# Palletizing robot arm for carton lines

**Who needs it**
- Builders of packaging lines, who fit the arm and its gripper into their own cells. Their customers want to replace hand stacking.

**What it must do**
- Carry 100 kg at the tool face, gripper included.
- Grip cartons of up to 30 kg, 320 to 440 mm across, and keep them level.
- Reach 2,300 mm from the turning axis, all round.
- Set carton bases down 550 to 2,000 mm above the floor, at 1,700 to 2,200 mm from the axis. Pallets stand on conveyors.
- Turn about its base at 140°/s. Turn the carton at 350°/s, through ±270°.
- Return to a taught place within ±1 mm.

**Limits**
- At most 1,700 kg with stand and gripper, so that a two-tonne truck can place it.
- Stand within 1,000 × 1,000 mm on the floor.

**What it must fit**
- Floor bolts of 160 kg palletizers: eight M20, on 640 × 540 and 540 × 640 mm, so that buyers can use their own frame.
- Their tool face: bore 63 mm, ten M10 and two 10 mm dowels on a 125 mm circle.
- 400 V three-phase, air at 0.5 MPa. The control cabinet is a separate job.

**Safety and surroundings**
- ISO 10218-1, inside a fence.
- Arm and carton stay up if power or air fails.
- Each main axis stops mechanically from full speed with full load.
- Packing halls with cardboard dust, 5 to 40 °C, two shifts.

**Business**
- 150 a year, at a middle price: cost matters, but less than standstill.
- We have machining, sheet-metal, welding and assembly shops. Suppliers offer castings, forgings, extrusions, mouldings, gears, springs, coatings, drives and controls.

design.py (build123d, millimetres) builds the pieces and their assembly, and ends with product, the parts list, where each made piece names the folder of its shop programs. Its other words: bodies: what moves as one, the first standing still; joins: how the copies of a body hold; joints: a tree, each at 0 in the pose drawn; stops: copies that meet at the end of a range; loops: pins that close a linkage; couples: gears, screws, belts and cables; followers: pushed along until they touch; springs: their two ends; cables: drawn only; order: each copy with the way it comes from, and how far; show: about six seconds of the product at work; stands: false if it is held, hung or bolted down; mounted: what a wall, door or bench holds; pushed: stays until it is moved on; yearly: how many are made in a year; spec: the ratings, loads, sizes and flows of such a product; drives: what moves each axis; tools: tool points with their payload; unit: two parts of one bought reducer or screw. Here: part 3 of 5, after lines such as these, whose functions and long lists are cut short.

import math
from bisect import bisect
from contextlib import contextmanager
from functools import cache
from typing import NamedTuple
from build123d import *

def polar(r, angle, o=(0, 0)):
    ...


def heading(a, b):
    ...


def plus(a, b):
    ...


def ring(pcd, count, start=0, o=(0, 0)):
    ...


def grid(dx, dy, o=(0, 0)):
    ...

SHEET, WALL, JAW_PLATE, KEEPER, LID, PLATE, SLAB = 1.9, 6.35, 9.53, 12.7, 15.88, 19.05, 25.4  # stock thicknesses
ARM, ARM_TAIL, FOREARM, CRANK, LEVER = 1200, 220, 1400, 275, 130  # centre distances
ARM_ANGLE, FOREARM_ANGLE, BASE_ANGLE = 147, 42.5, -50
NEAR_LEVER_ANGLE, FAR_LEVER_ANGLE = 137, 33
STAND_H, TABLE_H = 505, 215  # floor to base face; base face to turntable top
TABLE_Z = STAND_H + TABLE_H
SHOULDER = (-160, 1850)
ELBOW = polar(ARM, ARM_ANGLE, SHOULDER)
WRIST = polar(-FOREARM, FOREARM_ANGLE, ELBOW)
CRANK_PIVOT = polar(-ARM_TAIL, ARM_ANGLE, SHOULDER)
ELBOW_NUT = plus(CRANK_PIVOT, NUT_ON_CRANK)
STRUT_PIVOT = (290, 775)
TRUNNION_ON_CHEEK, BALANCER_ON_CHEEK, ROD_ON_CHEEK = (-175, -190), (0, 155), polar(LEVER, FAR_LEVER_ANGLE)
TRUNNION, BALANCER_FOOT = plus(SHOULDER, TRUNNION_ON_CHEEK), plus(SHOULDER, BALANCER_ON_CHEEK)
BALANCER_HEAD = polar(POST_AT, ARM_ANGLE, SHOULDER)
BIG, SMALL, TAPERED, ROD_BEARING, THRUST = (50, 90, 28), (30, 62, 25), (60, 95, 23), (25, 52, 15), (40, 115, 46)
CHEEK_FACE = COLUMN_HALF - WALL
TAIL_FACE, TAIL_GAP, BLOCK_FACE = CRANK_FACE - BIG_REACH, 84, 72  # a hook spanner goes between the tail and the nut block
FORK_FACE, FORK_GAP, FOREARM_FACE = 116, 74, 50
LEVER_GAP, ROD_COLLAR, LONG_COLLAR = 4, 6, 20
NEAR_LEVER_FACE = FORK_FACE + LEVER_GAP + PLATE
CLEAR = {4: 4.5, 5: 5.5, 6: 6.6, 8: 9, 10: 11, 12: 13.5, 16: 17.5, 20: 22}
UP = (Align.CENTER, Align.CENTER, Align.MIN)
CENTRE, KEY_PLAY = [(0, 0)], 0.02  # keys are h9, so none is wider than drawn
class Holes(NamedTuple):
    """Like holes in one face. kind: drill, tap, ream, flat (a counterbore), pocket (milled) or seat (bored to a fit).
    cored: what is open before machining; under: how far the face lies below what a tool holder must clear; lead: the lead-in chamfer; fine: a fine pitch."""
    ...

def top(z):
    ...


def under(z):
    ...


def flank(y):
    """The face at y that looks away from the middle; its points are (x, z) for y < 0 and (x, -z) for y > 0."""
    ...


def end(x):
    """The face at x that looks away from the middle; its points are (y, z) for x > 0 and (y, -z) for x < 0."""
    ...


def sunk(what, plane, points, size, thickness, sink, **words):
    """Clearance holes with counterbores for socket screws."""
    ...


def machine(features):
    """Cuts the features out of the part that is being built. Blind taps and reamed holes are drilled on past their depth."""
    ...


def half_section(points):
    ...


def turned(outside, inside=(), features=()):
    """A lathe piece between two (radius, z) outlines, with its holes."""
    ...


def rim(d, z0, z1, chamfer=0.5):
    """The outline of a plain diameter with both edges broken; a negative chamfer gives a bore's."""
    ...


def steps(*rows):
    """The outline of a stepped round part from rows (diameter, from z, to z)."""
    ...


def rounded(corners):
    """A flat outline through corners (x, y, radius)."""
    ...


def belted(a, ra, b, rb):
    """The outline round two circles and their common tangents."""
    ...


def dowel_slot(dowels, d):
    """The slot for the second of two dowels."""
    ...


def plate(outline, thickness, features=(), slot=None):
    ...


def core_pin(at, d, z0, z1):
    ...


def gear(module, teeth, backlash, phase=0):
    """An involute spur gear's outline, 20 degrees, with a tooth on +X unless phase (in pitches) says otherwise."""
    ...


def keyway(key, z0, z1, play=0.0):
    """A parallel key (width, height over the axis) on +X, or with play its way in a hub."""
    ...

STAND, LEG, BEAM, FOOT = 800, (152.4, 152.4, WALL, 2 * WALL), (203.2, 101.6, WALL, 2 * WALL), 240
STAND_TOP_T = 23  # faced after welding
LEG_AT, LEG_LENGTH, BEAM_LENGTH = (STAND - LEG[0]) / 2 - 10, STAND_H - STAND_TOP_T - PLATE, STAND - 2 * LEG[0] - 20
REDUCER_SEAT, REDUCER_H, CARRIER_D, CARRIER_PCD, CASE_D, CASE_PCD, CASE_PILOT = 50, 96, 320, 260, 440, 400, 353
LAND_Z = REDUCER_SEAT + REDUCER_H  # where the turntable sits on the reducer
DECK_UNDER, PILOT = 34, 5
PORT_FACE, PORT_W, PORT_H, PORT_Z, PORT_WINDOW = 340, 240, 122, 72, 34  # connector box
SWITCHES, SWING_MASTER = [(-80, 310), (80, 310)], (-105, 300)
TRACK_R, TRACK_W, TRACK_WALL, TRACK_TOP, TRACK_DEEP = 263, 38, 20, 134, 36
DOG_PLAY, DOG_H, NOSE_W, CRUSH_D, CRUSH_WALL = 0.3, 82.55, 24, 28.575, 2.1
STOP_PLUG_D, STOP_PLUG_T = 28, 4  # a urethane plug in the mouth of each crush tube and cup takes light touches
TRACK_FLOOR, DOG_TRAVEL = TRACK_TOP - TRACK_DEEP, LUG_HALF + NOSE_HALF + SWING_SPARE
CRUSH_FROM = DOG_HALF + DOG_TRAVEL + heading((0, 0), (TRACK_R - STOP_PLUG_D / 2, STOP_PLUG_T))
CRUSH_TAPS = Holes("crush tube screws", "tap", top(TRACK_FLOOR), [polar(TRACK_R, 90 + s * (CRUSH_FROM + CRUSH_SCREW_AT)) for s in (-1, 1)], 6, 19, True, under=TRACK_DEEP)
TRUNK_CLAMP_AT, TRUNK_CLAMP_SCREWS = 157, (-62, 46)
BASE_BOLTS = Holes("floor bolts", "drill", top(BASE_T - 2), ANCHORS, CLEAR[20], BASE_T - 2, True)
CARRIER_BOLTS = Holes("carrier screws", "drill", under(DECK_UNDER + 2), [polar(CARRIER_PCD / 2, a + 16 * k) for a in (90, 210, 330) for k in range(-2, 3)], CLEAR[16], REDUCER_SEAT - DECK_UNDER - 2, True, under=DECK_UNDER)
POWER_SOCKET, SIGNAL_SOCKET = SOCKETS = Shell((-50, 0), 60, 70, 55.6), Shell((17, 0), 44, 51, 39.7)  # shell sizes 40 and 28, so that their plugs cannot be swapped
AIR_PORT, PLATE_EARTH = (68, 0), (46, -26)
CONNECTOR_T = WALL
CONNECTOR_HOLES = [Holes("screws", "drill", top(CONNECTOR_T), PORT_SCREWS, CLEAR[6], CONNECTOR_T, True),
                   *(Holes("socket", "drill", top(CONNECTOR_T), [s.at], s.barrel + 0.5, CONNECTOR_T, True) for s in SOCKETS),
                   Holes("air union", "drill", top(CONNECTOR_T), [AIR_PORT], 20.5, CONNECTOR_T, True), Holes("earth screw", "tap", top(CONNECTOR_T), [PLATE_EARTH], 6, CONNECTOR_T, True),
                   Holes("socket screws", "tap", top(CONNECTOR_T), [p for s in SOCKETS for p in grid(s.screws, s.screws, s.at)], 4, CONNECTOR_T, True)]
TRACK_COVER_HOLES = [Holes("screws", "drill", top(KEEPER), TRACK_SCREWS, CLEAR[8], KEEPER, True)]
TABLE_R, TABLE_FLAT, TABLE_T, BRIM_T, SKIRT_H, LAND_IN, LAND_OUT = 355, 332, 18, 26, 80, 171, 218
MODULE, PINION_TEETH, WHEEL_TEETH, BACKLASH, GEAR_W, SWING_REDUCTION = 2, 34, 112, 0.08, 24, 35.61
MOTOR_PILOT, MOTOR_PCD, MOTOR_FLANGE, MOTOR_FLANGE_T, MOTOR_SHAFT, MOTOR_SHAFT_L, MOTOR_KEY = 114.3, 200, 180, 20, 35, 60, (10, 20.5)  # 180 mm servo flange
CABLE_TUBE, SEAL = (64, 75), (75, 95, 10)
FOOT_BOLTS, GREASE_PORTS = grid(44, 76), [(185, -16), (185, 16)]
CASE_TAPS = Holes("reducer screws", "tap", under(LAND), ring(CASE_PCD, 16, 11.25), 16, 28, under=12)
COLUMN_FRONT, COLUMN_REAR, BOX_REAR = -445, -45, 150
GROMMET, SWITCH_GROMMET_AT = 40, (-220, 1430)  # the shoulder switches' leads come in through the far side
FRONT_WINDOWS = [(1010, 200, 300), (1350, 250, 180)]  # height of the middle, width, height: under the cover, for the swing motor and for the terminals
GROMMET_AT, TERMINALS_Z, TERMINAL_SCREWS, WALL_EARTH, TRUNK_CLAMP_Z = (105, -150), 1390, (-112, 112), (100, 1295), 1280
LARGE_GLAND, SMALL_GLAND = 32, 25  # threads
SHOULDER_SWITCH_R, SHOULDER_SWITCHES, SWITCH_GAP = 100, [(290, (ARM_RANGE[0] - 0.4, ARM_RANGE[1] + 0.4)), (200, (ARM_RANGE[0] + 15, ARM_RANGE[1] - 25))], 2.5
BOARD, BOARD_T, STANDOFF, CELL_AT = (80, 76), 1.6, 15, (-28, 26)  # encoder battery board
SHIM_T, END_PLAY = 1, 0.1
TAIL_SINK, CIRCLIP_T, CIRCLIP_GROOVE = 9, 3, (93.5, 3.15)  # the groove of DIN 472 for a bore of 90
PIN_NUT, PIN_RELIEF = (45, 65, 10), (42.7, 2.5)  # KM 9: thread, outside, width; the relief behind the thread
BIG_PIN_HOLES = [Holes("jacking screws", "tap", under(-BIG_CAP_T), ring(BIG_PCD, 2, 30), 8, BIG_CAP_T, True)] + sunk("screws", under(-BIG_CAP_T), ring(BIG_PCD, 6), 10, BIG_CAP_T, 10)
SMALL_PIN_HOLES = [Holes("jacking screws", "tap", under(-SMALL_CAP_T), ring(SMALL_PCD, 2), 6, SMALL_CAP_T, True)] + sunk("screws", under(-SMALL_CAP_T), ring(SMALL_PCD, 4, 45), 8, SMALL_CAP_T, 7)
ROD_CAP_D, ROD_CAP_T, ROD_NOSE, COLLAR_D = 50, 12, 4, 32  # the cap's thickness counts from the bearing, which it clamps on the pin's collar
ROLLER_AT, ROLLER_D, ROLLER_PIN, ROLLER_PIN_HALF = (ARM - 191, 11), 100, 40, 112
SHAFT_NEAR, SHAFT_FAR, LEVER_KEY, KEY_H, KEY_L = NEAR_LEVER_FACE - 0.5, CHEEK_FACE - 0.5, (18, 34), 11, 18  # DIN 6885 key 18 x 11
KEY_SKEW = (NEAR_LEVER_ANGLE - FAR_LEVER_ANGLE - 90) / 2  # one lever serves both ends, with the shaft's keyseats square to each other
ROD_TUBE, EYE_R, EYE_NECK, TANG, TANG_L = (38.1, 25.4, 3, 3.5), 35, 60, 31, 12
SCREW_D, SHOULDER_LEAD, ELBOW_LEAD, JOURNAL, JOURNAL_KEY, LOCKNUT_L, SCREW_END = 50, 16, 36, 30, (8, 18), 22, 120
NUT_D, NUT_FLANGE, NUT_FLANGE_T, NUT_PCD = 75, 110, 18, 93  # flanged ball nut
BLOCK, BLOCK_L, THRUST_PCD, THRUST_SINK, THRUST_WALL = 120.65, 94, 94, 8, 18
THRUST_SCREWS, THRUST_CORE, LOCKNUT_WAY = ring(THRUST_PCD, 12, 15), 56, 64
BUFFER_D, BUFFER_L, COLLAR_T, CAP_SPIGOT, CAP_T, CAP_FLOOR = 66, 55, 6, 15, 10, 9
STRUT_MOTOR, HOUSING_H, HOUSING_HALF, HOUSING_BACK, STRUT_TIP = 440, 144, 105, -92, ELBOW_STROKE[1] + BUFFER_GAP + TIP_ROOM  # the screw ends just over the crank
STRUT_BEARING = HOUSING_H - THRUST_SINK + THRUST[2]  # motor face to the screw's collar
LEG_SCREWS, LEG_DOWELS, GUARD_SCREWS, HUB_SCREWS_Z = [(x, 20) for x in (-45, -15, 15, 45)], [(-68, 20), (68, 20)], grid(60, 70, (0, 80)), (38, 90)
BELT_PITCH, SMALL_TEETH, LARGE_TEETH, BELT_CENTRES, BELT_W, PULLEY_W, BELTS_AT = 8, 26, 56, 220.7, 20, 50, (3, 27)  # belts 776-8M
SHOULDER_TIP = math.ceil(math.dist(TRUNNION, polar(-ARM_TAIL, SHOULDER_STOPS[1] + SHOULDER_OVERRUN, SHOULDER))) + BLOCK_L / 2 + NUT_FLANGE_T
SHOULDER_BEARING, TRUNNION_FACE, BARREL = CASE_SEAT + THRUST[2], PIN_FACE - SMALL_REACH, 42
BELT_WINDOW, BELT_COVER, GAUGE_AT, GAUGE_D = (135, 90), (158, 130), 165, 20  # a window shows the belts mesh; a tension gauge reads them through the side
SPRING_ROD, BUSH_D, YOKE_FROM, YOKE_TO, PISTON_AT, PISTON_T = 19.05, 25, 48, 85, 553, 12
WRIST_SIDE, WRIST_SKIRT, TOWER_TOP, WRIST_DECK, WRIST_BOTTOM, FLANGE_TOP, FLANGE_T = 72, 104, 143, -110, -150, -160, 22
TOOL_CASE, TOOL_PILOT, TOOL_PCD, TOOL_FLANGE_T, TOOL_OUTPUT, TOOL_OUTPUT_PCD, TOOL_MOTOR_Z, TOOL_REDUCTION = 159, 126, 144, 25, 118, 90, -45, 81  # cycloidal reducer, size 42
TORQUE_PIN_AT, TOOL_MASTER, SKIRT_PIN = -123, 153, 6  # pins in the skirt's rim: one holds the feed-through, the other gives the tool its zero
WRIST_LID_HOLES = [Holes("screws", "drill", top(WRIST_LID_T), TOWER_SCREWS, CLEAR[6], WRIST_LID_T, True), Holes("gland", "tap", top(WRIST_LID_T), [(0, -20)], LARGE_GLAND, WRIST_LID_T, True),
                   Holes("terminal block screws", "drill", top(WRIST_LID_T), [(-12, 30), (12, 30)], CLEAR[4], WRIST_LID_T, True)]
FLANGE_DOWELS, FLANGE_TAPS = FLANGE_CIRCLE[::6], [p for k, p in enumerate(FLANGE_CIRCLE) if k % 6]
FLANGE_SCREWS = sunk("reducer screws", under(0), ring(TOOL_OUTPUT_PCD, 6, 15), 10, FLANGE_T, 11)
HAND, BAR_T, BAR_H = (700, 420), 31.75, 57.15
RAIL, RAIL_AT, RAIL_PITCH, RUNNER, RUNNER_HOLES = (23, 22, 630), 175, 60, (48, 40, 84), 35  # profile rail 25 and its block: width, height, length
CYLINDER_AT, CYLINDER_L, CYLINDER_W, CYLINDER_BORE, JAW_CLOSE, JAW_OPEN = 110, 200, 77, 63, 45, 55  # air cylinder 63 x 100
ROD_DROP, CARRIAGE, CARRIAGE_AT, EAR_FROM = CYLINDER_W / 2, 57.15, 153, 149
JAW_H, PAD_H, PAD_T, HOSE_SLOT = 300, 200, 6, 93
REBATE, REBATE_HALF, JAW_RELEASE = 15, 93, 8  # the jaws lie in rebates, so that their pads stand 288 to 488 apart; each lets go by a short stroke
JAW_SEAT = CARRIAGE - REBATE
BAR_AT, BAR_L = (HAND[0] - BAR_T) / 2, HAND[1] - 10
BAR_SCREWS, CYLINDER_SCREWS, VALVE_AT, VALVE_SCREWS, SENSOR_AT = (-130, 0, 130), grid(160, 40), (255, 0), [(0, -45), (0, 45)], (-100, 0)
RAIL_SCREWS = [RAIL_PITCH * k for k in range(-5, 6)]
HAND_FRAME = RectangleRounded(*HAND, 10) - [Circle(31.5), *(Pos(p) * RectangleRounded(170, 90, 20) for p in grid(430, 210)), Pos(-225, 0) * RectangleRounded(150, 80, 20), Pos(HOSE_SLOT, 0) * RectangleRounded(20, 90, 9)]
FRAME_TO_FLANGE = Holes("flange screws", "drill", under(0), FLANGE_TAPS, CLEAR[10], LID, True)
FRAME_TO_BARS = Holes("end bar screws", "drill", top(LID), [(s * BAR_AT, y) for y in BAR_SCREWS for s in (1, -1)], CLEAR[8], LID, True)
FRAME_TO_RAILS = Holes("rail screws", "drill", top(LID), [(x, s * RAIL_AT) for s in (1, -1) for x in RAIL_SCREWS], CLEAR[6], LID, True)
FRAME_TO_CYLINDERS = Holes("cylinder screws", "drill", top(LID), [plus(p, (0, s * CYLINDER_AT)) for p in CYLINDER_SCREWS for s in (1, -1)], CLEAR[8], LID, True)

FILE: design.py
HAND_FRAME_HOLES = [FRAME_TO_FLANGE._replace(plane=top(LID)), FRAME_TO_BARS, FRAME_TO_RAILS, FRAME_TO_CYLINDERS, Holes("dowels", "ream", top(LID), FLANGE_DOWELS, 10, LID, True),
                    Holes("valve screws", "tap", top(LID), [plus(p, VALVE_AT) for p in VALVE_SCREWS], 5, LID, True), Holes("carton sensor", "tap", top(LID), [SENSOR_AT], 12, LID, True, fine=1),
                    Holes("mastering hole", "ream", top(LID), [(TOOL_MASTER, 0)], SKIRT_PIN, LID, True)]
# end bar, carriage and jaw lie with Z along the rails, X across the hand and Y up, about the piston rod's height
RAILS, EAR_TOP = [(-RAIL_AT, 0), (RAIL_AT, 0)], ROD_DROP - RUNNER[1]
END_BAR = Pos(0, ROD_DROP - BAR_H / 2) * Rectangle(BAR_L, BAR_H)
END_BAR_HOLES = [Holes("frame screws", "tap", flank(ROD_DROP), [(x, -BAR_T / 2) for x in BAR_SCREWS], 8, 18)]
JAW_SCREWS = [(x, 0) for x in (-70, -25, 25, 70)]
ROD_SCREW = sunk("rod screw", top(CARRIAGE), [(CYLINDER_AT, 0)], 10, CARRIAGE, 22)
EAR_SCREWS = Holes("block screws", "drill", flank(EAR_TOP - CARRIAGE / 2), [p for x, y in RAILS for p in grid(RUNNER_HOLES, RUNNER_HOLES, (x, CARRIAGE / 2))], CLEAR[6], CARRIAGE / 2, True)
CARRIAGE_HOLES = [*ROD_SCREW, Holes("jaw screws", "tap", top(JAW_SEAT), JAW_SCREWS, 10, 22, under=REBATE), EAR_SCREWS]
JAW = rounded([(-190, -JAW_H, 20), (190, -JAW_H, 20), (190, -70, 20), (92, -40, 15), (92, 24, 8), (-92, 24, 8), (-92, -40, 15), (-190, -70, 20)])
JAW_HOLES = [Holes("screws", "drill", top(JAW_PLATE), JAW_SCREWS, CLEAR[10], JAW_PLATE, True)]
JAW_PAD = Pos(0, PAD_H / 2 + 10 - JAW_H) * RectangleRounded(360, PAD_H, 12)


def make_hand_frame():
    return plate(HAND_FRAME, LID, HAND_FRAME_HOLES)


def make_end_bar():
    return plate(END_BAR, BAR_T, END_BAR_HOLES)


def make_jaw_carriage():
    with BuildPart() as piece:
        with BuildSketch():
            with Locations((0, EAR_TOP)):
                Rectangle(BAR_L, CARRIAGE)
            with Locations([(s * (EAR_FROM + CARRIAGE), EAR_TOP + CARRIAGE / 2) for s in (1, -1)]):  # ears under the blocks
                Rectangle(2 * CARRIAGE, CARRIAGE, mode=Mode.SUBTRACT)
        extrude(amount=CARRIAGE)
        with Locations((0, EAR_TOP, JAW_SEAT)):
            Box(2 * REBATE_HALF, CARRIAGE, REBATE, align=UP, mode=Mode.SUBTRACT)
        machine(CARRIAGE_HOLES)
    return piece.part


def make_jaw_plate():
    return plate(JAW, JAW_PLATE, JAW_HOLES)


def make_jaw_pad():
    return plate(JAW_PAD, PAD_T)


# ================================================================ bought parts: mounting sizes as sold, outlines and insides
HEADS = {4: (7, 3), 5: (8.5, 4), 6: (10, 5), 8: (13, 6), 10: (16, 8), 12: (18, 10), 16: (24, 14), 20: (30, 17)}  # ISO 4762: head, key
NUTS = {10: (16, 8.4), 12: (18, 6), 20: (30, 10)}  # across flats, height


def hexagon(across_flats):
    return RegularPolygon(across_flats / 2, 6, major_radius=False, mode=Mode.PRIVATE).face()


def tube(outer, inner, z0, z1, chamfer=0.5):
    return turned(rim(outer, z0, z1, chamfer), rim(inner, z0, z1, -chamfer))


def shank(d, length):
    return [(0, -length), (d / 2 - 0.6, -length), (d / 2, 0.6 - length), (d / 2, 0)]


@cache
def make_cap_screw(d, length):
    (head, key), socket = HEADS[d], hexagon(HEADS[d][1])
    with BuildPart() as piece:
        revolve(half_section([*shank(d, length), (head / 2, 0), (head / 2, 0.9 * d), (head / 2 - 0.09 * d, d), (0, d)]), Axis.Z)
        extrude(Pos(0, 0, d) * socket, -0.55 * d, mode=Mode.SUBTRACT)
    return piece.part


@cache
def make_button_screw(d, length):
    socket = hexagon(4)
    with BuildPart() as piece:
        revolve(half_section([*shank(d, length), (5.25, 0), (5.25, 0.5), (4.75, 1.3), (3.6, 2.5), (2.4, 3.3), (0, 3.3)]), Axis.Z)
        extrude(Pos(0, 0, 3.3) * socket, -2, mode=Mode.SUBTRACT)
    return piece.part


def make_set_screw():
    socket = hexagon(4)
    with BuildPart() as piece:
        revolve(half_section([(0, -10), (2.75, -10), (4, -8.75), (4, 0), (0, 0)]), Axis.Z)
        extrude(socket, -3, mode=Mode.SUBTRACT)
    return piece.part


def make_nut(d):
    return plate(hexagon(NUTS[d][0]), NUTS[d][1], [Holes("thread", "drill", top(NUTS[d][1]), CENTRE, d, NUTS[d][1], True)])


def make_nylon_nut():
    nut = make_nut(10)
    with BuildPart() as piece:
        add(nut)
        add(turned([(7.5, NUTS[10][1]), (7.5, 10.3), (6.4, 11.4)], steps((10, NUTS[10][1], 11.4))))
    return piece.part


WASHER_T = 4


def make_washer():
    return turned(steps((23, 0, WASHER_T)), steps((8.4, 0, WASHER_T)))


def make_grease_nipple():
    collar = hexagon(7)
    with BuildPart() as piece:
        add(turned(steps((6, -5.5, 0), (4.6, 0, 5.5)) + [(3.25, 7), (3.25, 8), (1.8, 10)]))
        extrude(collar, 3)
        add(core_pin((0, 0), 2, -5.5, 10), mode=Mode.SUBTRACT)
    return piece.part


def make_dowel(d, length):
    return turned(rim(d, 0, length))


TIE_ROD_L = 480


def make_tie_rod():
    return turned(rim(10, -TIE_ROD_L, 0))


def make_key():
    return plate(Pos(LEVER_KEY[1] - KEY_H / 2, 0) * Rectangle(KEY_H, LEVER_KEY[0]), KEY_L)


RACES = {BIG: 66, SMALL: 42, TAPERED: 76, ROD_BEARING: 33.6, THRUST: 66}  # where inner and outer ring part
THRUST_HOLES = Holes("screws", "drill", top(THRUST[2]), THRUST_SCREWS, CLEAR[8], THRUST[2], True)


def race(size, gap):
    d, a, b = RACES[size] + 3 * gap, 0.25 * size[2] - gap, 0.75 * size[2] + gap
    return steps((d, 0, size[2])) if size == ROD_BEARING else steps((d, 0, a), (d + 8, a, b), (d, b, size[2]))


def make_inner_ring(size):
    return turned(race(size, 0), rim(size[0], 0, size[2], -0.3))


def make_outer_ring(size):
    return turned(rim(size[1], 0, size[2], 0.3), race(size, 0.02), [THRUST_HOLES] * (size == THRUST))


SHIMS = {BIG: ("Large shim", 62), SMALL: ("Small shim", 42)}


def make_shim(size):
    return turned(steps((SHIMS[size][1], 0, SHIM_T)), steps((size[0] + 0.1, 0, SHIM_T)))


def make_circlip():
    """As it sits in its groove."""
    with BuildPart() as piece:
        with BuildSketch():
            Circle(CIRCLIP_GROOVE[0] / 2)
            with Locations((1.6, 0)):
                Circle(CIRCLIP_GROOVE[0] / 2 - 6, mode=Mode.SUBTRACT)
            with PolarLocations(CIRCLIP_GROOVE[0] / 2 - 4.5, 2, -16, 64):
                Circle(4.1)
                Circle(1.5, mode=Mode.SUBTRACT)
            Polygon((0, 0), polar(BIG[1], -11), polar(BIG[1], 11), align=None, mode=Mode.SUBTRACT)
        extrude(amount=CIRCLIP_T)
    return piece.part


def make_pin_nut():
    """Its chamfered face, which clears the bearing's seal, lies at z = 0."""
    d, outer, width = PIN_NUT
    with BuildPart() as piece:
        add(turned([*rim(outer, -width, 0)[:2], (outer / 2, -2.5), (28, 0)], rim(d, -width, 0, -0.5)))
        with Locations((0, 0, -width)), PolarLocations(outer / 2, 4):
            Box(5, 6, width, align=UP, mode=Mode.SUBTRACT)
    return piece.part


def make_stop_plug():
    return turned([(11.5, -8), *steps((24.8, -7, 0), (STOP_PLUG_D, 0, STOP_PLUG_T))])


BUFFERS = {"Elbow buffer": (ROLLER_D, ROLLER_PIN, 2 * FORK_GAP - 4)}


def make_buffer(outer, inner, length):
    """A urethane sleeve that grips what it sits on."""
    return tube(outer, inner - 1.2, 0, length, 1)


def make_blind_plug():
    return turned(steps((GAUGE_D + 0.3, -10, 0), (GAUGE_D + 6, 0, 3)))


def make_rod_bush():
    return tube(BUSH_D + 0.05, SPRING_ROD + 0.1, 0, 12, 0.3)


RAIL_TAPS = Holes("screws", "tap", flank(ROD_DROP), [(0, z) for z in RAIL_SCREWS], 6, 12)
RUNNER_TAPS = Holes("screws", "tap", flank(EAR_TOP), grid(RUNNER_HOLES, RUNNER_HOLES), 6, 8)


def rail_section(play):
    """The rail hangs from the frame, with a ball track along each flank."""
    half = [(RAIL[0] / 2 + play - groove, ROD_DROP - drop) for groove, drop in ((0, 0), (0, 8), (3, 11), (3, 14), (0, 17), (0, RAIL[1] + play))]
    return Face(Wire.make_polygon(half + [(-x, y) for x, y in half[::-1]]))


def make_rail():
    with BuildPart() as piece:
        extrude(rail_section(0), RAIL[2] / 2, both=True)
        machine([RAIL_TAPS])
    return piece.part


def make_rail_block():
    with BuildPart() as piece:
        with Locations((0, EAR_TOP, 0)):
            Box(RUNNER[0], RUNNER[1] - 5.5, RUNNER[2], align=(Align.CENTER, Align.MIN, Align.CENTER))
        extrude(rail_section(0.04), RUNNER[2], both=True, mode=Mode.SUBTRACT)
        machine([RUNNER_TAPS])
    return piece.part


# swing reducer, z from the base's face
REDUCER_FLANGE_T, GEAR_Z, CARRIER_BODY, GREASE_OUTLET = 25, TABLE_H - MOTOR_SHAFT_L, 300, (0, 50)
CARRIER_TAPS = Holes("screws", "tap", under(REDUCER_SEAT), CARRIER_BOLTS.points, 16, 30)
OUTLET_TAP = Holes("grease outlet", "tap", under(REDUCER_SEAT), [GREASE_OUTLET], 10, 16)
CASE_SCREWS = Holes("screws", "drill", under(LAND_Z - REDUCER_FLANGE_T), CASE_TAPS.points, CLEAR[16], REDUCER_FLANGE_T, True)


def make_swing_carrier():
    outside = steps((CARRIER_D, REDUCER_SEAT, 62), (CARRIER_BODY, 62, LAND_Z - 0.5), (CABLE_TUBE[1], LAND_Z - 0.5, TABLE_H + 10))
    return turned(outside, rim(CABLE_TUBE[0], REDUCER_SEAT, TABLE_H + 10, -3), [CARRIER_TAPS, OUTLET_TAP, OUTLET_TAP._replace(kind="drill", d=8, depth=REDUCER_H, through=True)])

def make_swing_case():
    outside = steps((CASE_PILOT - 7, 62.5, LAND_Z - REDUCER_FLANGE_T), (CASE_D, LAND_Z - REDUCER_FLANGE_T, LAND_Z), (CASE_PILOT, LAND_Z, LAND_Z + 7))
    return turned(outside, steps((CARRIER_BODY + 0.08, 62.5, LAND_Z), (130.08, LAND_Z, LAND_Z + 7)), [CASE_SCREWS])


def make_centre_gear():
    with BuildPart() as piece:
        extrude(Pos(0, 0, GEAR_Z) * gear(MODULE, WHEEL_TEETH, BACKLASH, 0.5), GEAR_W)
        add(core_pin((0, 0), 130, LAND_Z, GEAR_Z))
        add(core_pin((0, 0), CABLE_TUBE[1] + 4, LAND_Z, TABLE_H), mode=Mode.SUBTRACT)
    return piece.part


def make_swing_seal():
    return tube(SEAL[1] + 0.25, SEAL[0] - 0.4, -SEAL[2], 0)


class Servo(NamedTuple):
    """A servo motor with its flange face at z = 0 and its shaft along +Z; ends: where case, brake and encoder end."""
    flange: float
    flange_t: float
    pilot: float
    pcd: float
    screw: int
    shaft: float
    shaft_l: float
    key: tuple
    ends: tuple
    plug: tuple  # diameter, height

    def holes(self):
        return Holes("screws", "drill", under(-self.flange_t), ring(self.pcd, 4, 45), CLEAR[self.screw], self.flange_t, True)

    def power_plug(self):
        return 0, self.flange / 2 + self.plug[1], 0.8 * self.ends[0] if self is not SMALL_SERVO else -28

    def encoder_plug(self):
        return (0, 0.29 * self.flange + self.plug[1], (self.ends[1] + self.ends[2]) / 2) if self is not SMALL_SERVO else (0, self.flange / 2 + self.plug[1], -58)


LARGE_SERVO = Servo(MOTOR_FLANGE, MOTOR_FLANGE_T, MOTOR_PILOT, MOTOR_PCD, 12, MOTOR_SHAFT, MOTOR_SHAFT_L, MOTOR_KEY, (-215, -268, -325), (34, 34))
LONG_SERVO = LARGE_SERVO._replace(ends=tuple(z - 50 for z in LARGE_SERVO.ends))  # the next length of the same frame, for the elbow
SMALL_SERVO = Servo(80, 10, 70, 90, 6, 19, 35, (6, 12), (-120, -160, -195), (18, 12))


def plug_on(tip, d, length):
    return Solid.make_cylinder(d / 2, length, Plane(tip, z_dir=(0, -1, 0)))


def make_stator(m):
    with BuildPart() as piece:
        with BuildSketch():
            chamfer(Rectangle(m.flange, m.flange).vertices(), m.flange / 16)
        extrude(amount=-m.flange_t)
        with BuildSketch(top(-m.flange_t)):
            RegularPolygon(0.47 * m.flange, 8, major_radius=False, rotation=22.5)
        extrude(amount=m.ends[0] + m.flange_t)
        Cylinder(m.pilot / 2, 3, align=UP)
        add([plug_on(tip, m.plug[0], m.plug[1] + 10) for tip in [m.power_plug()] + [m.encoder_plug()] * (m is SMALL_SERVO)])
        revolve(half_section([(0, m.ends[0]), *steps((m.shaft * 0.6 + 0.06, m.ends[0], m.ends[0] + 14), (0.56 * m.flange + 1, m.ends[0] + 14, -24), (m.shaft + 0.06, -24, 3)), (0, 3)]), Axis.Z, mode=Mode.SUBTRACT)
        machine([m.holes()])
    return piece.part


def make_rotor(m):
    with BuildPart() as piece:
        add(turned(steps((m.shaft * 0.6, m.ends[2] + 16, m.ends[0] + 14.2), (0.56 * m.flange, m.ends[0] + 14.2, -24.2)) + [(m.shaft / 2, -24.2), *rim(m.shaft, 0, m.shaft_l, 1)[2:]]))
        add(keyway(m.key, 12, m.shaft_l - 3))
    return piece.part


def make_brake(m):
    return turned(rim(0.88 * m.flange, m.ends[1], m.ends[0], 2), steps((m.shaft * 0.6 + 0.06, m.ends[1], m.ends[0])))


def make_encoder(m):
    with BuildPart() as piece:
        add(turned([(0.29 * m.flange - 6, m.ends[2]), (0.29 * m.flange, m.ends[2] + 6), (0.31 * m.flange, m.ends[1])]))
        if m is not SMALL_SERVO:
            add(plug_on(m.encoder_plug(), 24, m.plug[1] + 10))
        add(core_pin((0, 0), m.shaft * 0.6 + 0.06, m.ends[2] + 15, m.ends[1]), mode=Mode.SUBTRACT)
    return piece.part


# ball screws: z = 0 where the collar meets the thrust bearing
SHOULDER_SCREW_L, ELBOW_SCREW_L = SHOULDER_TIP - SHOULDER_BEARING, STRUT_TIP - STRUT_MOTOR - STRUT_BEARING
NUT_SCREWS = Holes("screws", "drill", top(BLOCK_L / 2 + NUT_FLANGE_T), ring(NUT_PCD, 6), CLEAR[10], NUT_FLANGE_T, True)
SCREW_SEAT = -THRUST[2] - LOCKNUT_L - 2


def tip_tap(length):
    return Holes("end cap screw", "tap", top(length), CENTRE, 16, 28)


def make_screw_shaft(length):
    with BuildPart() as piece:
        add(turned([*rim(JOURNAL, -SCREW_END, SCREW_SEAT, 1)[:2], (JOURNAL / 2, SCREW_SEAT), *steps((THRUST[0], SCREW_SEAT, COLLAR_T), (SCREW_D, COLLAR_T, length))], features=[tip_tap(length)]))
        add(keyway(JOURNAL_KEY, 3 - SCREW_END, SCREW_SEAT - 5))
    return piece.part


def make_ball_nut():
    half = BLOCK_L / 2
    return turned([*rim(NUT_D - 0.02, -half, half, 1)[:2], (NUT_D / 2 - 0.01, half), *steps((NUT_FLANGE, half, half + NUT_FLANGE_T))], steps((SCREW_D + 0.06, -half, half + NUT_FLANGE_T)), [NUT_SCREWS])


def make_locknut():
    with BuildPart() as piece:
        add(tube(58, THRUST[0], 0, LOCKNUT_L, 1))
        with PolarLocations(29, 4):
            Box(5, 6, LOCKNUT_L, align=UP, mode=Mode.SUBTRACT)
    return piece.part


COUPLING_D, COUPLING_Z = 80, (22, 62, 106)


def hub_tap(radius, bore, z):
    return Holes("set screw", "tap", end(-radius), [(0, -z)], 8, radius - bore / 2 + 0.5, True)


COUPLING_TAPS = [hub_tap(COUPLING_D / 2, bore, z) for bore, z in zip((MOTOR_SHAFT, JOURNAL), HUB_SCREWS_Z)]


def make_coupling():
    a, b, c = COUPLING_Z
    with BuildPart() as piece:
        add(turned(steps((COUPLING_D, a, b - 6), (COUPLING_D - 10, b - 6, b + 8), (COUPLING_D, b + 8, c)), steps((MOTOR_SHAFT + 0.02, a, b), (JOURNAL + 0.02, b, c)), COUPLING_TAPS))
        add([keyway(MOTOR_KEY, a, b, KEY_PLAY), keyway(JOURNAL_KEY, b, c, KEY_PLAY)], mode=Mode.SUBTRACT)
    return piece.part


def pulley_radius(teeth):
    return teeth * BELT_PITCH / (2 * math.pi) - 0.69


PULLEY_RIM = 5.5
PULLEY_TAPS = {teeth: hub_tap(pulley_radius(teeth) + over, bore, PULLEY_W / 2) for teeth, over, bore in ((SMALL_TEETH, PULLEY_RIM, MOTOR_SHAFT), (LARGE_TEETH, 0, JOURNAL))}


def make_pulley(teeth):
    """Only the small one has flanges, which give each belt a track."""
    r, (bore, key, flanges) = pulley_radius(teeth), (MOTOR_SHAFT, MOTOR_KEY, (0, PULLEY_W / 2 - 1, PULLEY_W - 2)) if teeth == SMALL_TEETH else (JOURNAL, JOURNAL_KEY, ())
    with BuildPart() as piece:
        with BuildSketch():
            Circle(r)
            with PolarLocations(r, teeth, 180 / teeth):
                SlotOverall(6.8, 5.2, mode=Mode.SUBTRACT)
        extrude(amount=PULLEY_W)
        for z in flanges:
            add(core_pin((0, 0), 2 * (r + PULLEY_RIM), z, z + 2))
        add([core_pin((0, 0), bore + 0.02, 0, PULLEY_W), keyway(key, 0, PULLEY_W, KEY_PLAY)], mode=Mode.SUBTRACT)
        machine([PULLEY_TAPS[teeth]])
    return piece.part


def make_belt():
    back, face = (belted((0, 0), pulley_radius(LARGE_TEETH) + t, (BELT_CENTRES, 0), pulley_radius(SMALL_TEETH) + t) for t in (2.2, 0))
    return plate(back - face, BELT_W)


# tool reducer, Z up from the wrist's pivot
TOOL_CASE_FOOT = WRIST_DECK - TOOL_FLANGE_T
TOOL_CASE_SCREWS = Holes("screws", "drill", under(TOOL_CASE_FOOT), ring(TOOL_PCD, 16, 11.25), CLEAR[6], TOOL_FLANGE_T, True)
TOOL_MOTOR_TAPS = Holes("motor screws", "tap", top(TOOL_MOTOR_Z), ring(SMALL_SERVO.pcd, 4, 45), 6, 14)
TOOL_OUTPUT_TAPS = Holes("flange screws", "tap", under(FLANGE_TOP), FLANGE_SCREWS[0].points, 10, 18)


def make_tool_reducer_case():
    with BuildPart() as piece:
        add(turned(steps((TOOL_CASE, TOOL_CASE_FOOT, WRIST_DECK), (TOOL_PILOT, WRIST_DECK, WRIST_DECK + 7), (114, WRIST_DECK + 7, WRIST_DECK + 25))))
        with BuildSketch(top(WRIST_DECK + 25)):
            RectangleRounded(82, 82, 6)
        extrude(amount=TOOL_MOTOR_Z - WRIST_DECK - 25)
        bores = steps((100.06, TOOL_CASE_FOOT, WRIST_DECK), (52.06, WRIST_DECK, WRIST_DECK + 10.1), (40.06, WRIST_DECK + 10.1, TOOL_MOTOR_Z - 4), (SMALL_SERVO.pilot + 0.04, TOOL_MOTOR_Z - 4, TOOL_MOTOR_Z))
        revolve(half_section([(0, TOOL_CASE_FOOT), *bores, (0, TOOL_MOTOR_Z)]), Axis.Z, mode=Mode.SUBTRACT)
        machine([TOOL_CASE_SCREWS, TOOL_MOTOR_TAPS])
    return piece.part


def make_tool_reducer_output():
    return turned(steps((63, FLANGE_TOP - 5, FLANGE_TOP), (TOOL_OUTPUT, FLANGE_TOP, TOOL_CASE_FOOT - 0.3), (100, TOOL_CASE_FOOT - 0.3, WRIST_DECK - 0.3)), features=[TOOL_OUTPUT_TAPS])


def make_tool_reducer_input():
    with BuildPart() as piece:
        add(turned(steps((52, WRIST_DECK, WRIST_DECK + 10), (40, WRIST_DECK + 10, TOOL_MOTOR_Z - 5))))
        add([core_pin((0, 0), SMALL_SERVO.shaft + 0.02, TOOL_MOTOR_Z - 38, TOOL_MOTOR_Z), keyway(SMALL_SERVO.key, TOOL_MOTOR_Z - 38, TOOL_MOTOR_Z, KEY_PLAY)], mode=Mode.SUBTRACT)
    return piece.part


# rotary feed-through for the hand's air and signals; z = 0 is the tool flange's face
FEED_H, FEED_D, FEED_FOOT, FEED_PORT = 40, 220, -14, 10
FEED_IN, FEED_OUT = (*polar(FEED_D / 2 + FEED_PORT, 150), 2), (*polar(80 + FEED_PORT, -45), -28)


def feed_port(tip):
    return Solid.make_cylinder(9, FEED_PORT + 3, Plane(tip, z_dir=(-tip[0], -tip[1], 0)))


def make_feed_stator():
    with BuildPart() as piece:
        add(turned(rim(FEED_D, FEED_FOOT, FLANGE_T, 1.5), steps((160.08, FEED_FOOT, -11.05), (168.08, -11.05, -3.95), (160.08, -3.95, -1), (164, -1, FLANGE_T))))
        with BuildSketch(top(FLANGE_T - 8)):  # the fork that the torque pin holds
            with Locations((TORQUE_PIN_AT + 5, 0)):
                Rectangle(30, 24)
            with Locations((TORQUE_PIN_AT - 7, 0)):
                Rectangle(24, SKIRT_PIN + 0.2, mode=Mode.SUBTRACT)
        extrude(amount=8)
        add(feed_port(FEED_IN))
    return piece.part


def make_feed_rotor():
    """It is ordered with one dowel hole and one radial slot, which take the dowels of the flange above and of the hand below."""
    holes = [Holes("screws", "drill", top(0), FLANGE_TAPS, CLEAR[10], FEED_H, True), Holes("dowel", "ream", top(0), FLANGE_DOWELS[:1], 10, FEED_H, True)]
    slot = dowel_slot(FLANGE_DOWELS, 10)
    with BuildPart() as piece:
        add(turned([*rim(160, -FEED_H, 0)[:2], (80, -11), *steps((168, -11, -4)), (80, -4), *rim(160, -FEED_H, 0)[2:]], rim(63, -FEED_H, 0, -0.5), holes))
        extrude(slot, FEED_H, dir=(0, 0, -1), mode=Mode.SUBTRACT)
        add(feed_port(FEED_OUT))
    return piece.part


# air parts
PISTON_FROM, PISTON_L = -60, 20
CYLINDER_TAPS = Holes("screws", "tap", flank(CYLINDER_W / 2), [(y, x) for x, y in CYLINDER_SCREWS], 8, 12)
CYLINDER_ROD_TAP = Holes("rod screw", "tap", top(CARRIAGE_AT), CENTRE, 10, 22)
CYLINDER_PORTS = [(-CYLINDER_W / 2 - 12, 0, z) for z in (-55, 55)]
VALVE, VALVE_HOLES = (56, 116, 45), Holes("screws", "drill", top(45), VALVE_SCREWS, CLEAR[5], 45, True)


def make_cylinder_body():
    with BuildPart() as piece:
        with BuildSketch():
            RectangleRounded(CYLINDER_W, CYLINDER_W, 5)
        extrude(amount=CYLINDER_L / 2, both=True)
        add([Solid.make_cylinder(7, 14, Plane(p, z_dir=(1, 0, 0))) for p in CYLINDER_PORTS])
        add([core_pin((0, 0), CYLINDER_BORE + 0.06, PISTON_FROM, PISTON_FROM + PISTON_L + JAW_CLOSE + JAW_OPEN), core_pin((0, 0), 20.06, 0, CYLINDER_L)], mode=Mode.SUBTRACT)
        machine([CYLINDER_TAPS])
    return piece.part


def make_cylinder_rod():
    z = PISTON_FROM + JAW_CLOSE
    return turned(steps((CYLINDER_BORE, z, z + PISTON_L), (20, z + PISTON_L, CARRIAGE_AT)), features=[CYLINDER_ROD_TAP])


def make_valve():
    with BuildPart() as piece:
        Box(*VALVE, align=UP)
        fillet(piece.edges().filter_by(Axis.Z), 4)
        with Locations((0, -16, VALVE[2]), (0, 16, VALVE[2])):
            Box(44, 26, 14, align=UP)  # a valve's solenoids
        machine([VALVE_HOLES])
    return piece.part


def make_air_union():
    collar = hexagon(27)
    with BuildPart() as piece:
        add(turned(steps((20, -UNION_BACK, 0), (18, 0, 24))))
        extrude(collar, 8)
        add(core_pin((0, 0), 10.2, -UNION_BACK, 24), mode=Mode.SUBTRACT)
    return piece.part


# electric fittings
TERMINALS, TERMINAL_HOLES = (200, 110, 70), Holes("screws", "drill", top(6), [(y, 0) for y in TERMINAL_SCREWS], CLEAR[6], 6, True)
PORTS = {"swing power": (-20, -28, 34), "swing encoder": (12, -28, 21), "shoulder power": (-76, 28, 34), "shoulder encoder": (-42, 28, 21), "elbow power": (76, -28, 34), "elbow encoder": (42, -28, 21),
         "tool power": (28, 28, 21), "tool signals": (53, 28, 21), "hand air": (78, 28, 16)}  # place and size of each plug
PLUG_H, BOX_PLUG_H, BLOCK_TOP, BLOCK_FOOT, WRIST_PORTS = 10, 24, -45, -70, [(10, -8), (10, 12), (-10, -20)]
WRIST_BLOCK_TAPS = Holes("screws", "tap", top(0), WRIST_LID_HOLES[2].points, 4, 10)
TRUNKS, POWER_CABLE, ENCODER_CABLE = [(28, -38), (14, 0), (10, 30)], 15, 8  # power, signal and air: diameter, place in the clamps
TRUNK_CLAMP = 20, 44  # width, height
TRUNK_CLAMP_HOLES = Holes("screws", "drill", top(TRUNK_CLAMP[1]), [(x, 0) for x in TRUNK_CLAMP_SCREWS], CLEAR[6], TRUNK_CLAMP[1], True)
CLAMP, CLAMP_WAYS = (54, 20, 29), [(-15, POWER_CABLE), (15, ENCODER_CABLE)]  # ways: x, cable
CLAMP_SCREW = Holes("screw", "drill", top(CLAMP[2]), CENTRE, CLEAR[6], CLAMP[2], True)
SENSOR_L, GLAND_THREAD, GLAND_H, HAND_HOSE, GLAND_COLLAR, SWEEP_R, SPOUT_L = 55, 12, 26, 12, 7, 55, 22
# conduit of nominal width 23; its three leads lie in a triangle 18 across and fill 36 % of it. It ends in the socket of each gland, and the leads run on through the gland's bore
CONDUIT, LEAD, BUNDLE, GLAND_BORE, GLAND_BODY = 28.5, 8, 18, 25, 37
SOCKET_BACK, UNION_BACK, LUG_T, LUG_L, TIE_W = 16, 18, 2, 20, 7.6
ON_ROD = -(ROD_TUBE[0] + CONDUIT) / 2 - 0.1  # the conduit lies on the wrist rod


def socket_holes(shell):
    return Holes("screws", "drill", top(4), grid(shell.screws, shell.screws), CLEAR[4], 4, True)


def make_socket(shell):
    with BuildPart() as piece:
        with BuildSketch():
            RectangleRounded(shell.flange, shell.flange, 5)
        extrude(amount=4)
        add(core_pin((0, 0), shell.barrel, -SOCKET_BACK, 26))
        add(core_pin((0, 0), shell.barrel - 6, 10, 26), mode=Mode.SUBTRACT)
        add(Pos(shell.barrel / 2 - 3, 0, 18) * Box(3, 3, 16, mode=Mode.PRIVATE))  # the key
        machine([socket_holes(shell)])
    return piece.part


def make_terminal_box():
    with BuildPart() as piece:
        Box(*TERMINALS, align=UP)
        Box(TERMINALS[0] + 44, 30, 6, align=UP)
        add([core_pin((x, y), d, TERMINALS[2], TERMINALS[2] + BOX_PLUG_H) for x, y, d in PORTS.values()])
        add([Solid.make_cylinder(d / 2 + 5, BOX_PLUG_H, Plane((x, -TERMINALS[1] / 2, TRUNK_CLAMP[1] / 2), z_dir=(0, -1, 0))) for d, x in TRUNKS])
        machine([TERMINAL_HOLES])
    return piece.part


def make_trunk_clamp():
    (a, b), (w, h) = TRUNK_CLAMP_SCREWS, TRUNK_CLAMP
    with BuildPart() as piece:
        with Locations(((a + b) / 2, 0)):
            Box(b - a + 16, w, h, align=UP)
        machine([TRUNK_CLAMP_HOLES, *(Holes("way", "drill", flank(-w / 2), [(x, h / 2)], d + 0.2, w, True) for d, x in TRUNKS)])
    return piece.part


def make_wrist_terminals():
    with BuildPart() as piece:
        with Locations((0, 0, BLOCK_FOOT)):
            Box(44, 72, BLOCK_TOP - BLOCK_FOOT, align=UP)
        with Locations((0, 30, BLOCK_TOP)):
            Box(44, 12, -BLOCK_TOP, align=UP)
        add([core_pin(p, 16, BLOCK_FOOT - PLUG_H, BLOCK_FOOT) for p in WRIST_PORTS] + [core_pin(WRIST_LID_HOLES[1].points[0], 22, BLOCK_TOP, BLOCK_TOP + PLUG_H)])
        machine([WRIST_BLOCK_TAPS])
    return piece.part


def make_cable_clamp():
    with BuildPart() as piece:
        Box(*CLAMP, align=UP)
        machine([CLAMP_SCREW, *(Holes("way", "drill", flank(-CLAMP[1] / 2), [(x, CLAMP[2] / 2)], d + 0.2, CLAMP[1], True) for x, d in CLAMP_WAYS)])
    return piece.part


def make_sensor():
    return turned(rim(12, 0, SENSOR_L))


def make_earth_lug():
    with BuildPart() as piece:
        extrude(belted((0, 0), 6, (0, 10), 3.5), LUG_T, dir=(0, 0, 1))
        add(Solid.make_cylinder(3.5, LUG_L - 8, Plane((0, 8, 3.6), z_dir=(0, 1, 0))))
        add(core_pin((0, 0), 6.4, 0, LUG_T), mode=Mode.SUBTRACT)
    return piece.part


def make_cable_tie():
    """Round the wrist rod and the conduit on it."""
    w, h, wall, r = ROD_TUBE
    with BuildPart() as piece:
        with BuildSketch():
            for grow, mode in ((1.5, Mode.ADD), (0, Mode.SUBTRACT)):
                x, y, crown = w / 2 + grow, h / 2 + grow, ON_ROD - CONDUIT / 2 - grow
                half = [(x, y, r + grow), (r - w / 2, y, 0), (ON_ROD + 2, CONDUIT / 2 + grow, 0), (crown, CONDUIT / 2 + grow, CONDUIT / 2 - 1 + grow)]
                add(rounded(half + [(u, -v, c) for u, v, c in half[::-1]]), mode=mode)
        extrude(amount=TIE_W)
        with Locations((w / 2 + 1, 0, TIE_W / 2)):
            Box(7, 10, TIE_W + 4, align=(Align.MIN, Align.CENTER, Align.CENTER))  # the lock
    return piece.part


def make_elbow_gland():
    """A swept bend, wide enough for the leads and the hose inside."""
    collar, spout = hexagon(GLAND_BODY + 1), Plane((SWEEP_R, 0, GLAND_COLLAR + SWEEP_R), z_dir=(1, 0, 0))
    with BuildPart() as piece:
        add(turned(steps((LARGE_GLAND, -GLAND_THREAD, 0))))
        extrude(collar, GLAND_COLLAR)
        with BuildSketch(top(GLAND_COLLAR)):
            Circle(LARGE_GLAND / 2)
            Circle(GLAND_BORE / 2, mode=Mode.SUBTRACT)
        revolve(axis=Axis((SWEEP_R, 0, GLAND_COLLAR), (0, 1, 0)), revolution_arc=90)
        add(Solid.make_cylinder(GLAND_BODY / 2, SPOUT_L, spout))
        add([core_pin((0, 0), GLAND_BORE, -GLAND_THREAD, GLAND_COLLAR), Solid.make_cylinder(CONDUIT / 2 + 0.3, SPOUT_L, spout)], mode=Mode.SUBTRACT)
    return piece.part


def make_conduit_gland():
    collar, mouth = hexagon(GLAND_BODY + 1), GLAND_COLLAR + SPOUT_L
    with BuildPart() as piece:
        add(turned(steps((LARGE_GLAND, -GLAND_THREAD, 0), (GLAND_BODY, 0, mouth - 2)) + [(GLAND_BODY / 2 - 2, mouth)]))
        extrude(collar, GLAND_COLLAR)
        add([core_pin((0, 0), GLAND_BORE, -GLAND_THREAD, GLAND_COLLAR), core_pin((0, 0), CONDUIT + 0.6, GLAND_COLLAR, mouth)], mode=Mode.SUBTRACT)
    return piece.part


def make_gland(size, cable):
    collar = hexagon(size + 4)
    with BuildPart() as piece:
        add(turned(steps((size, -GLAND_THREAD, 0), (size + 3, 0, GLAND_H - 5)) + [(size / 2 - 2, GLAND_H)]))
        extrude(collar, 7)
        add(core_pin((0, 0), cable + 0.6, -GLAND_THREAD, GLAND_H), mode=Mode.SUBTRACT)
    return piece.part


def make_grommet(wall):
    return turned(steps((GROMMET + 6, -2.5, 0), (GROMMET, 0, wall), (GROMMET + 6, wall, wall + 2.5)), rim(32, -2.5, wall + 2.5, -1))


def make_standoff():
    return plate(hexagon(7), STANDOFF, [Holes("thread", "drill", top(STANDOFF), CENTRE, 4, STANDOFF, True)])


# ================================================================ where each copy goes, in the order of assembly
PLACES, BODIES, JOINS, ORDER, SCREWS = {}, {"frame": []}, [], [], {}
BENCH = [ORDER]
SAME, FLIP = Location(), Rot(180, 0, 0)
SIDES = (SAME, FLIP)  # near and far
X, Y, Z = Vector(1, 0, 0), Vector(0, 1, 0), Vector(0, 0, 1)


def side(at, angle=0, out=0):
    """A frame in the arm's plane: X at the angle, Z toward the near side."""
    return Plane.XZ.location * Pos(*at, out) * Rot(0, 0, angle)


def axial(x):
    """A frame whose Z lies along the X of the one before."""
    return Plane.YZ.offset(x).location


def up(z):
    return Pos(0, 0, z)


def point(place, p=(0, 0, 0)):
    return [round(v, 3) + 0 for v in (place * Pos(p)).position]


def toward(place, way=Z):
    return [round(v, 6) + 0 for v in (place * Pos(Vector(way).normalized())).position - place.position]


def copy(name, body, place):
    PLACES.setdefault(name, []).append(place)
    BODIES.setdefault(body, []).append(named := f"{name}-{len(PLACES[name])}")
    return named


def step(copies, place, way, travel):
    BENCH[-1].append({"put": copies, **({"from": toward(place, way), "travel": travel} if BENCH[-1] else {})})
    return copies


def by_way_of(place, *moves):
    """Gives the last step a way of several moves, from its place outward."""
    BENCH[-1][-1] = {"put": BENCH[-1][-1]["put"], "path": [[round(move.length * v, 3) for v in toward(place, move)] for move in moves]}


def put(name, body, place, way=Z, travel=60):
    """One copy, brought in from the way (in its own frame)."""
    return step([copy(name, body, place)], place, way, travel)[0]


def unit(parts, place, way=Z, travel=60):
    """The parts (name, body, place) of one bought unit, brought in together."""
    return step([copy(*part) for part in parts], place, way, travel)


def join(kind, a, *others):
    JOINS.extend([a, b, kind] for b in others)


@contextmanager
def group(name, place, way, travel):
    """What is put inside is built on a bench, and comes in as one."""
    BENCH.append([])
    yield
    steps = BENCH.pop()
    BENCH[-1].append({"group": name, "steps": steps})
    BENCH[-1].append({"put": ["@" + name], "from": toward(place, way), "travel": travel})


def screws(body, place, holes, size, length, standard="ISO4762", past=0):
    """Screws in the holes; they bear on the face, or on the floor of the counterbores."""
    holes = holes[-1] if isinstance(holes, list) else holes
    sink = holes.depth * (holes.kind == "flat")
    face = place * holes.plane.location * up(-sink)
    name = f"{'Button screw' if standard == 'ISO7380' else 'Screw'} M{size}x{length}"
    SCREWS[name] = f"{standard} M{size}x{length}"
    return step([copy(name, body, face * Pos(p)) for p in holes.points], face, Z, length + sink + past + 5)


def at_face(z, points=CENTRE):
    return Holes("screws", "drill", top(z), points, 0, 0)


BEARINGS = {BIG: "Large bearing", SMALL: "Small bearing", TAPERED: "Elbow bearing", ROD_BEARING: "Rod bearing", THRUST: "Thrust bearing"}


def bearing(size, place, housing, body, pin_body, way=Z, travel=50, name=None):
    name = name or BEARINGS[size]
    outer, _ = unit([(name + " outer", body, place), (name + " inner", pin_body, place)], place, way, travel)
    if housing:
        join("press", housing, outer)


def bearing_pair(size, place, face, housing, body, pin_body):
    """Two bearings, pressed in by their outer rings."""
    for s in SIDES:
        bearing(size, place * s * up(face - size[2]), housing, body, pin_body)
    return size, face


def pins(name, body, place, face, *bearings, locked=None):
    """A stub pin from each side, with its shims, slid into its bearings (size, face) until its flange seats. locked: the size that a locknut draws against its shims."""
    holes, size, length = (BIG_PIN_HOLES, 10, 25) if bearings[0][0] == BIG else (SMALL_PIN_HOLES, 8, 20)
    for s in SIDES:
        seat = place * s * up(face) * FLIP
        with group(f"{name.lower()} {len(PLACES.get(name, ())) + 1}", seat, -Z, 120):
            put(name, body, seat)
            for kind, at in bearings:
                put(SHIMS[kind][0], body, place * s * up(at + END_PLAY / 2 * (kind != locked)), -Z, 90)
        screws(body, seat, holes, size, length)


def dowels(body, housing, face, points):
    for p in points:
        join("press", housing, put("Dowel 12x30", body, face * Pos(*p, -14)))


def servo(kind, m, body, rotor_body, place, turn, way=-Z):
    case = place * Rot(0, 0, turn)
    return unit([(kind + " stator", body, case), (kind + " rotor", rotor_body, place), (kind + " brake", body, case), (kind + " encoder", body, case)], place, way, 70), case


def set_screw(body, place, tap, bore, past=0):
    put("Set screw", body, place * tap.plane.location * Pos(*tap.points[0], tap.plane.origin.X + bore / 2 + 10), Z, 30 - tap.plane.origin.X - bore / 2 + past)


def through_window(place):
    """The last step comes into the column through the front wall's upper window."""
    off = 130 * Vector(toward(place))
    by_way_of(SAME, off, Vector(COLUMN_FRONT + 130, 0, FRONT_WINDOWS[1][0] + 10) - place.position - off, -200 * X)


def ball_screw(name, place, nut_at, length, housing, spin, nut, pin_body, buffered):
    """A screw with its nut block, buffers and thrust bearing; place is on the bearing's face. The locknut is tightened and locked on the bench, where it lies open."""
    with group(name.lower() + " screw", place, Z, 140):
        block = put("Nut block", nut, place * up(nut_at))
        rings = bearing_pair(SMALL, place * up(nut_at) * Rot(-90, 0, 0), BLOCK_FACE, block, nut, pin_body)
        shaft, ball_nut = unit([(name + " screw", spin, place), (name + " nut", nut, place * up(nut_at))], place, Z, nut_at + 190)
        screws(nut, place * up(nut_at), NUT_SCREWS, 10, 35)
        if buffered:
            join("press", shaft, put("Screw buffer", spin, place * up(COLLAR_T), -Z, 190))
            with group("screw cap", place, Z, 60):
                join("press", put("Screw cap", spin, place * up(length)), put("Screw buffer", spin, place * up(length + CAP_SPIGOT) * FLIP))
        else:
            put("Screw cap", spin, place * up(length))
        screws(spin, place * up(length), at_face(CAP_FLOOR), 16, 30, past=CAP_SPIGOT)
        put("Thrust collar", spin, place, -Z, 140)
        bearing(THRUST, place * up(-THRUST[2]), None, housing, spin, -Z, 130)
        put("Locknut", spin, place * up(-THRUST[2] - LOCKNUT_L), -Z, 120)
    for way in (1, -1):
        screws(housing, place * up(-THRUST[2]), at_face(THRUST[2], [p for p in THRUST_SCREWS if way * p[1] > 0]), 8, 60)
        by_way_of(place, 65 * Z, 220 * way * Y)
    return rings, shaft, ball_nut


def rod_caps(collar, *ends):
    """Ends are (frame on the anchor's face, the anchor's body)."""
    for face, body in ends:
        put("Rod cap", body, cap_at := face * up(collar + ROD_BEARING[2]), Z, 40)
        screws(body, cap_at, at_face(ROD_CAP_T), 12, 50 if collar == ROD_COLLAR else 65)


def level_rod(name, face, length, collar, first, second):
    """first and second are the anchors of its ends, as (body, copy)."""
    body, ends = name.lower(), [(face, first[0]), (face * Pos(length, 0) * Rot(0, 0, 180), second[0])]
    for (f, anchor), piece in zip(ends, (first[1], second[1])):
        join("press", piece, put("Rod pin" if collar == ROD_COLLAR else "Long rod pin", anchor, f, Z, 20))
    with group(body, face, Z, 80):
        bar = put(name, body, face * up(collar + PLATE / 2) * axial(EYE_NECK))
        eyes = [put("Rod eye", body, f * up(collar), -X, 30) for f, anchor in ends]
        join("weld", bar, *eyes)  # MIG fillets
        for (f, anchor), e in zip(ends, eyes):
            bearing(ROD_BEARING, f * up(collar), e, body, anchor, -Z)
    rod_caps(collar, *ends)


FLOOR = Rot(0, 0, BASE_ANGLE)
BASE_AT, TABLE_AT = FLOOR * up(STAND_H), up(TABLE_Z)
PORT = BASE_AT * flank(PORT_FACE).location * Pos(0, -PORT_Z)
ARM_AT, CRANK_AT, FOREARM_AT, WRIST_AT = side(SHOULDER, ARM_ANGLE), side(CRANK_PIVOT), side(ELBOW, FOREARM_ANGLE + 180), side(WRIST)
CASE_SIDE, STRUT = side(TRUNNION, heading(TRUNNION, CRANK_PIVOT)), side(STRUT_PIVOT, heading(STRUT_PIVOT, ELBOW_NUT))
CASE_AT, HOUSING_AT = CASE_SIDE * axial(0), STRUT * axial(STRUT_MOTOR)
SHAFT_AT = side(ELBOW, NEAR_LEVER_ANGLE - KEY_SKEW)
BALANCER_AT = side(BALANCER_FOOT, heading(BALANCER_FOOT, BALANCER_HEAD), CHEEK_FACE + ROD_COLLAR + PLATE / 2)
NEAR_ROD, FAR_ROD = side(polar(LEVER, NEAR_LEVER_ANGLE, ELBOW), FOREARM_ANGLE + 180, NEAR_LEVER_FACE), side(plus(SHOULDER, ROD_ON_CHEEK), ARM_ANGLE, -CHEEK_FACE) * FLIP
TOOL_AT = Pos(WRIST[0], 0, WRIST[1])
FLANGE_AT = TOOL_AT * up(FLANGE_TOP - FLANGE_T)
HAND_AT = FLANGE_AT * up(-FEED_H)
JAWS = {name: HAND_AT * Rot(0, 0, turn) * up(-LID - ROD_DROP) * axial(0) for name, turn in (("rear jaw", 0), ("front jaw", 180))}

# Screws are grade 12.9 (button heads 10.9), set with threadlocker, which also seals those that end in the gear room.
# ---- stand, MIG welded upside down on its top, which is then faced
stand_top = put("Stand top", "frame", FLOOR * up(STAND_H - STAND_TOP_T))
legs = [put("Stand leg", "frame", FLOOR * Pos(*p, PLATE), -Z) for p in grid(2 * LEG_AT, 2 * LEG_AT)]
join("weld", stand_top, *legs)
for k, p in enumerate(grid(2 * LEG_AT, 2 * LEG_AT)):
    beam = FLOOR * Rot(0, 0, 90 * k) * Plane((-BEAM_LENGTH / 2, LEG[3] - LEG_AT - (LEG[0] - BEAM[1]) / 2, STAND_H - STAND_TOP_T - BEAM[0] / 2), (0, 0, 1), (1, 0, 0)).location
    join("weld", put("Stand beam", "frame", beam, Y, 130), stand_top, legs[k], legs[(k + 1) % 4])
for k, p in enumerate(grid(2 * LEG_AT, 2 * LEG_AT)):
    join("weld", legs[k], put("Stand foot", "frame", FLOOR * Pos(p), -Z))

# ---- swing joint, built upside down on the turntable
with group("swing joint", SAME, Z, 200):
    turntable = put("Turntable", "turret", TABLE_AT)
    swing_case, _, centre_gear = unit([("Swing reducer case", "turret", up(STAND_H)), ("Swing reducer carrier", "frame", BASE_AT), ("Swing reducer gear", "centre gear", up(STAND_H))], SAME, -Z, 120)
    screws("turret", up(STAND_H), CASE_SCREWS, 16, 50)
    screws("frame", BASE_AT, OUTLET_TAP, 10, 12)  # the low outlet, opened to flush the old grease
    with group("base", SAME, -Z, 140):
        put("Base", "frame", BASE_AT)
        SWITCHES_AT = [BASE_AT * Pos(*p, TABLE_H - SKIRT_H - SWITCH_GAP - SENSOR_L) for p in SWITCHES]
        for p, place in zip(SWITCHES, SWITCHES_AT):
            put("Proximity switch", "frame", place)
            put("Sensor nut", "frame", BASE_AT * Pos(*p, PORT_H))
        DOG_AT = BASE_AT * up(TRACK_FLOOR) * Rot(0, 0, 90)
        dog, swing_plugs = put("Swing dog", "dog", DOG_AT), []  # in grease
        for k, s in enumerate(SIDES):
            place = DOG_AT * up(CRUSH_D / 2) * s * Rot(0, 0, CRUSH_FROM)
            with group(f"crush tube {k + 1}", SAME, Z, 60):
                crush_tube = put("Crush tube", "frame", place)
                swing_plugs.append(put("Stop plug", "frame", place * side((TRACK_R, 0)), Z, 20))
                join("press", crush_tube, swing_plugs[-1])
        screws("frame", BASE_AT * up(CRUSH_D), CRUSH_TAPS, 6, 40)
        put("Track cover", "frame", BASE_AT * up(TRACK_TOP))
        screws("frame", BASE_AT * up(TRACK_TOP), TRACK_COVER_HOLES, 8, 30)
        put("Trunk clamp", "frame", LOW_CLAMP_AT := BASE_AT * Pos(0, TRUNK_CLAMP_AT, DECK_UNDER) * FLIP)
        screws("frame", LOW_CLAMP_AT, TRUNK_CLAMP_HOLES, 6, 55)
    screws("frame", BASE_AT, CARRIER_BOLTS, 16, 40)
    join("press", turntable, put("Swing seal", "turret", TABLE_AT))
    put("Grease nipple", "turret", TABLE_AT * Pos(GREASE_PORTS[0]))
    screws("turret", TABLE_AT, at_face(0, GREASE_PORTS[1:]), 6, 8, "ISO7380")  # the vent, opened for the first filling
screws("frame", BASE_AT, BASE_BOLTS, 20, 50)
with group("connector plate", PORT, Z, 60):
    put("Connector plate", "frame", PORT)
    for name, shell in zip(("Power socket", "Socket"), SOCKETS):
        put(name, "frame", PORT * Pos(*shell.at, CONNECTOR_T))
        screws("frame", PORT * Pos(*shell.at, CONNECTOR_T), socket_holes(shell), 4, 10)
    put("Air union", "frame", PORT * Pos(*AIR_PORT, CONNECTOR_T))
    put("Union nut", "frame", PORT * Pos(AIR_PORT) * FLIP)
    put("Earth lug", "frame", PLATE_LUG := PORT * Pos(PLATE_EARTH) * Rot(0, 180, 0), Z, 20)
    screws("frame", PLATE_LUG, at_face(LUG_T), 6, 8, "ISO7380")
screws("frame", PORT, CONNECTOR_HOLES[0], 6, 16, "ISO7380")
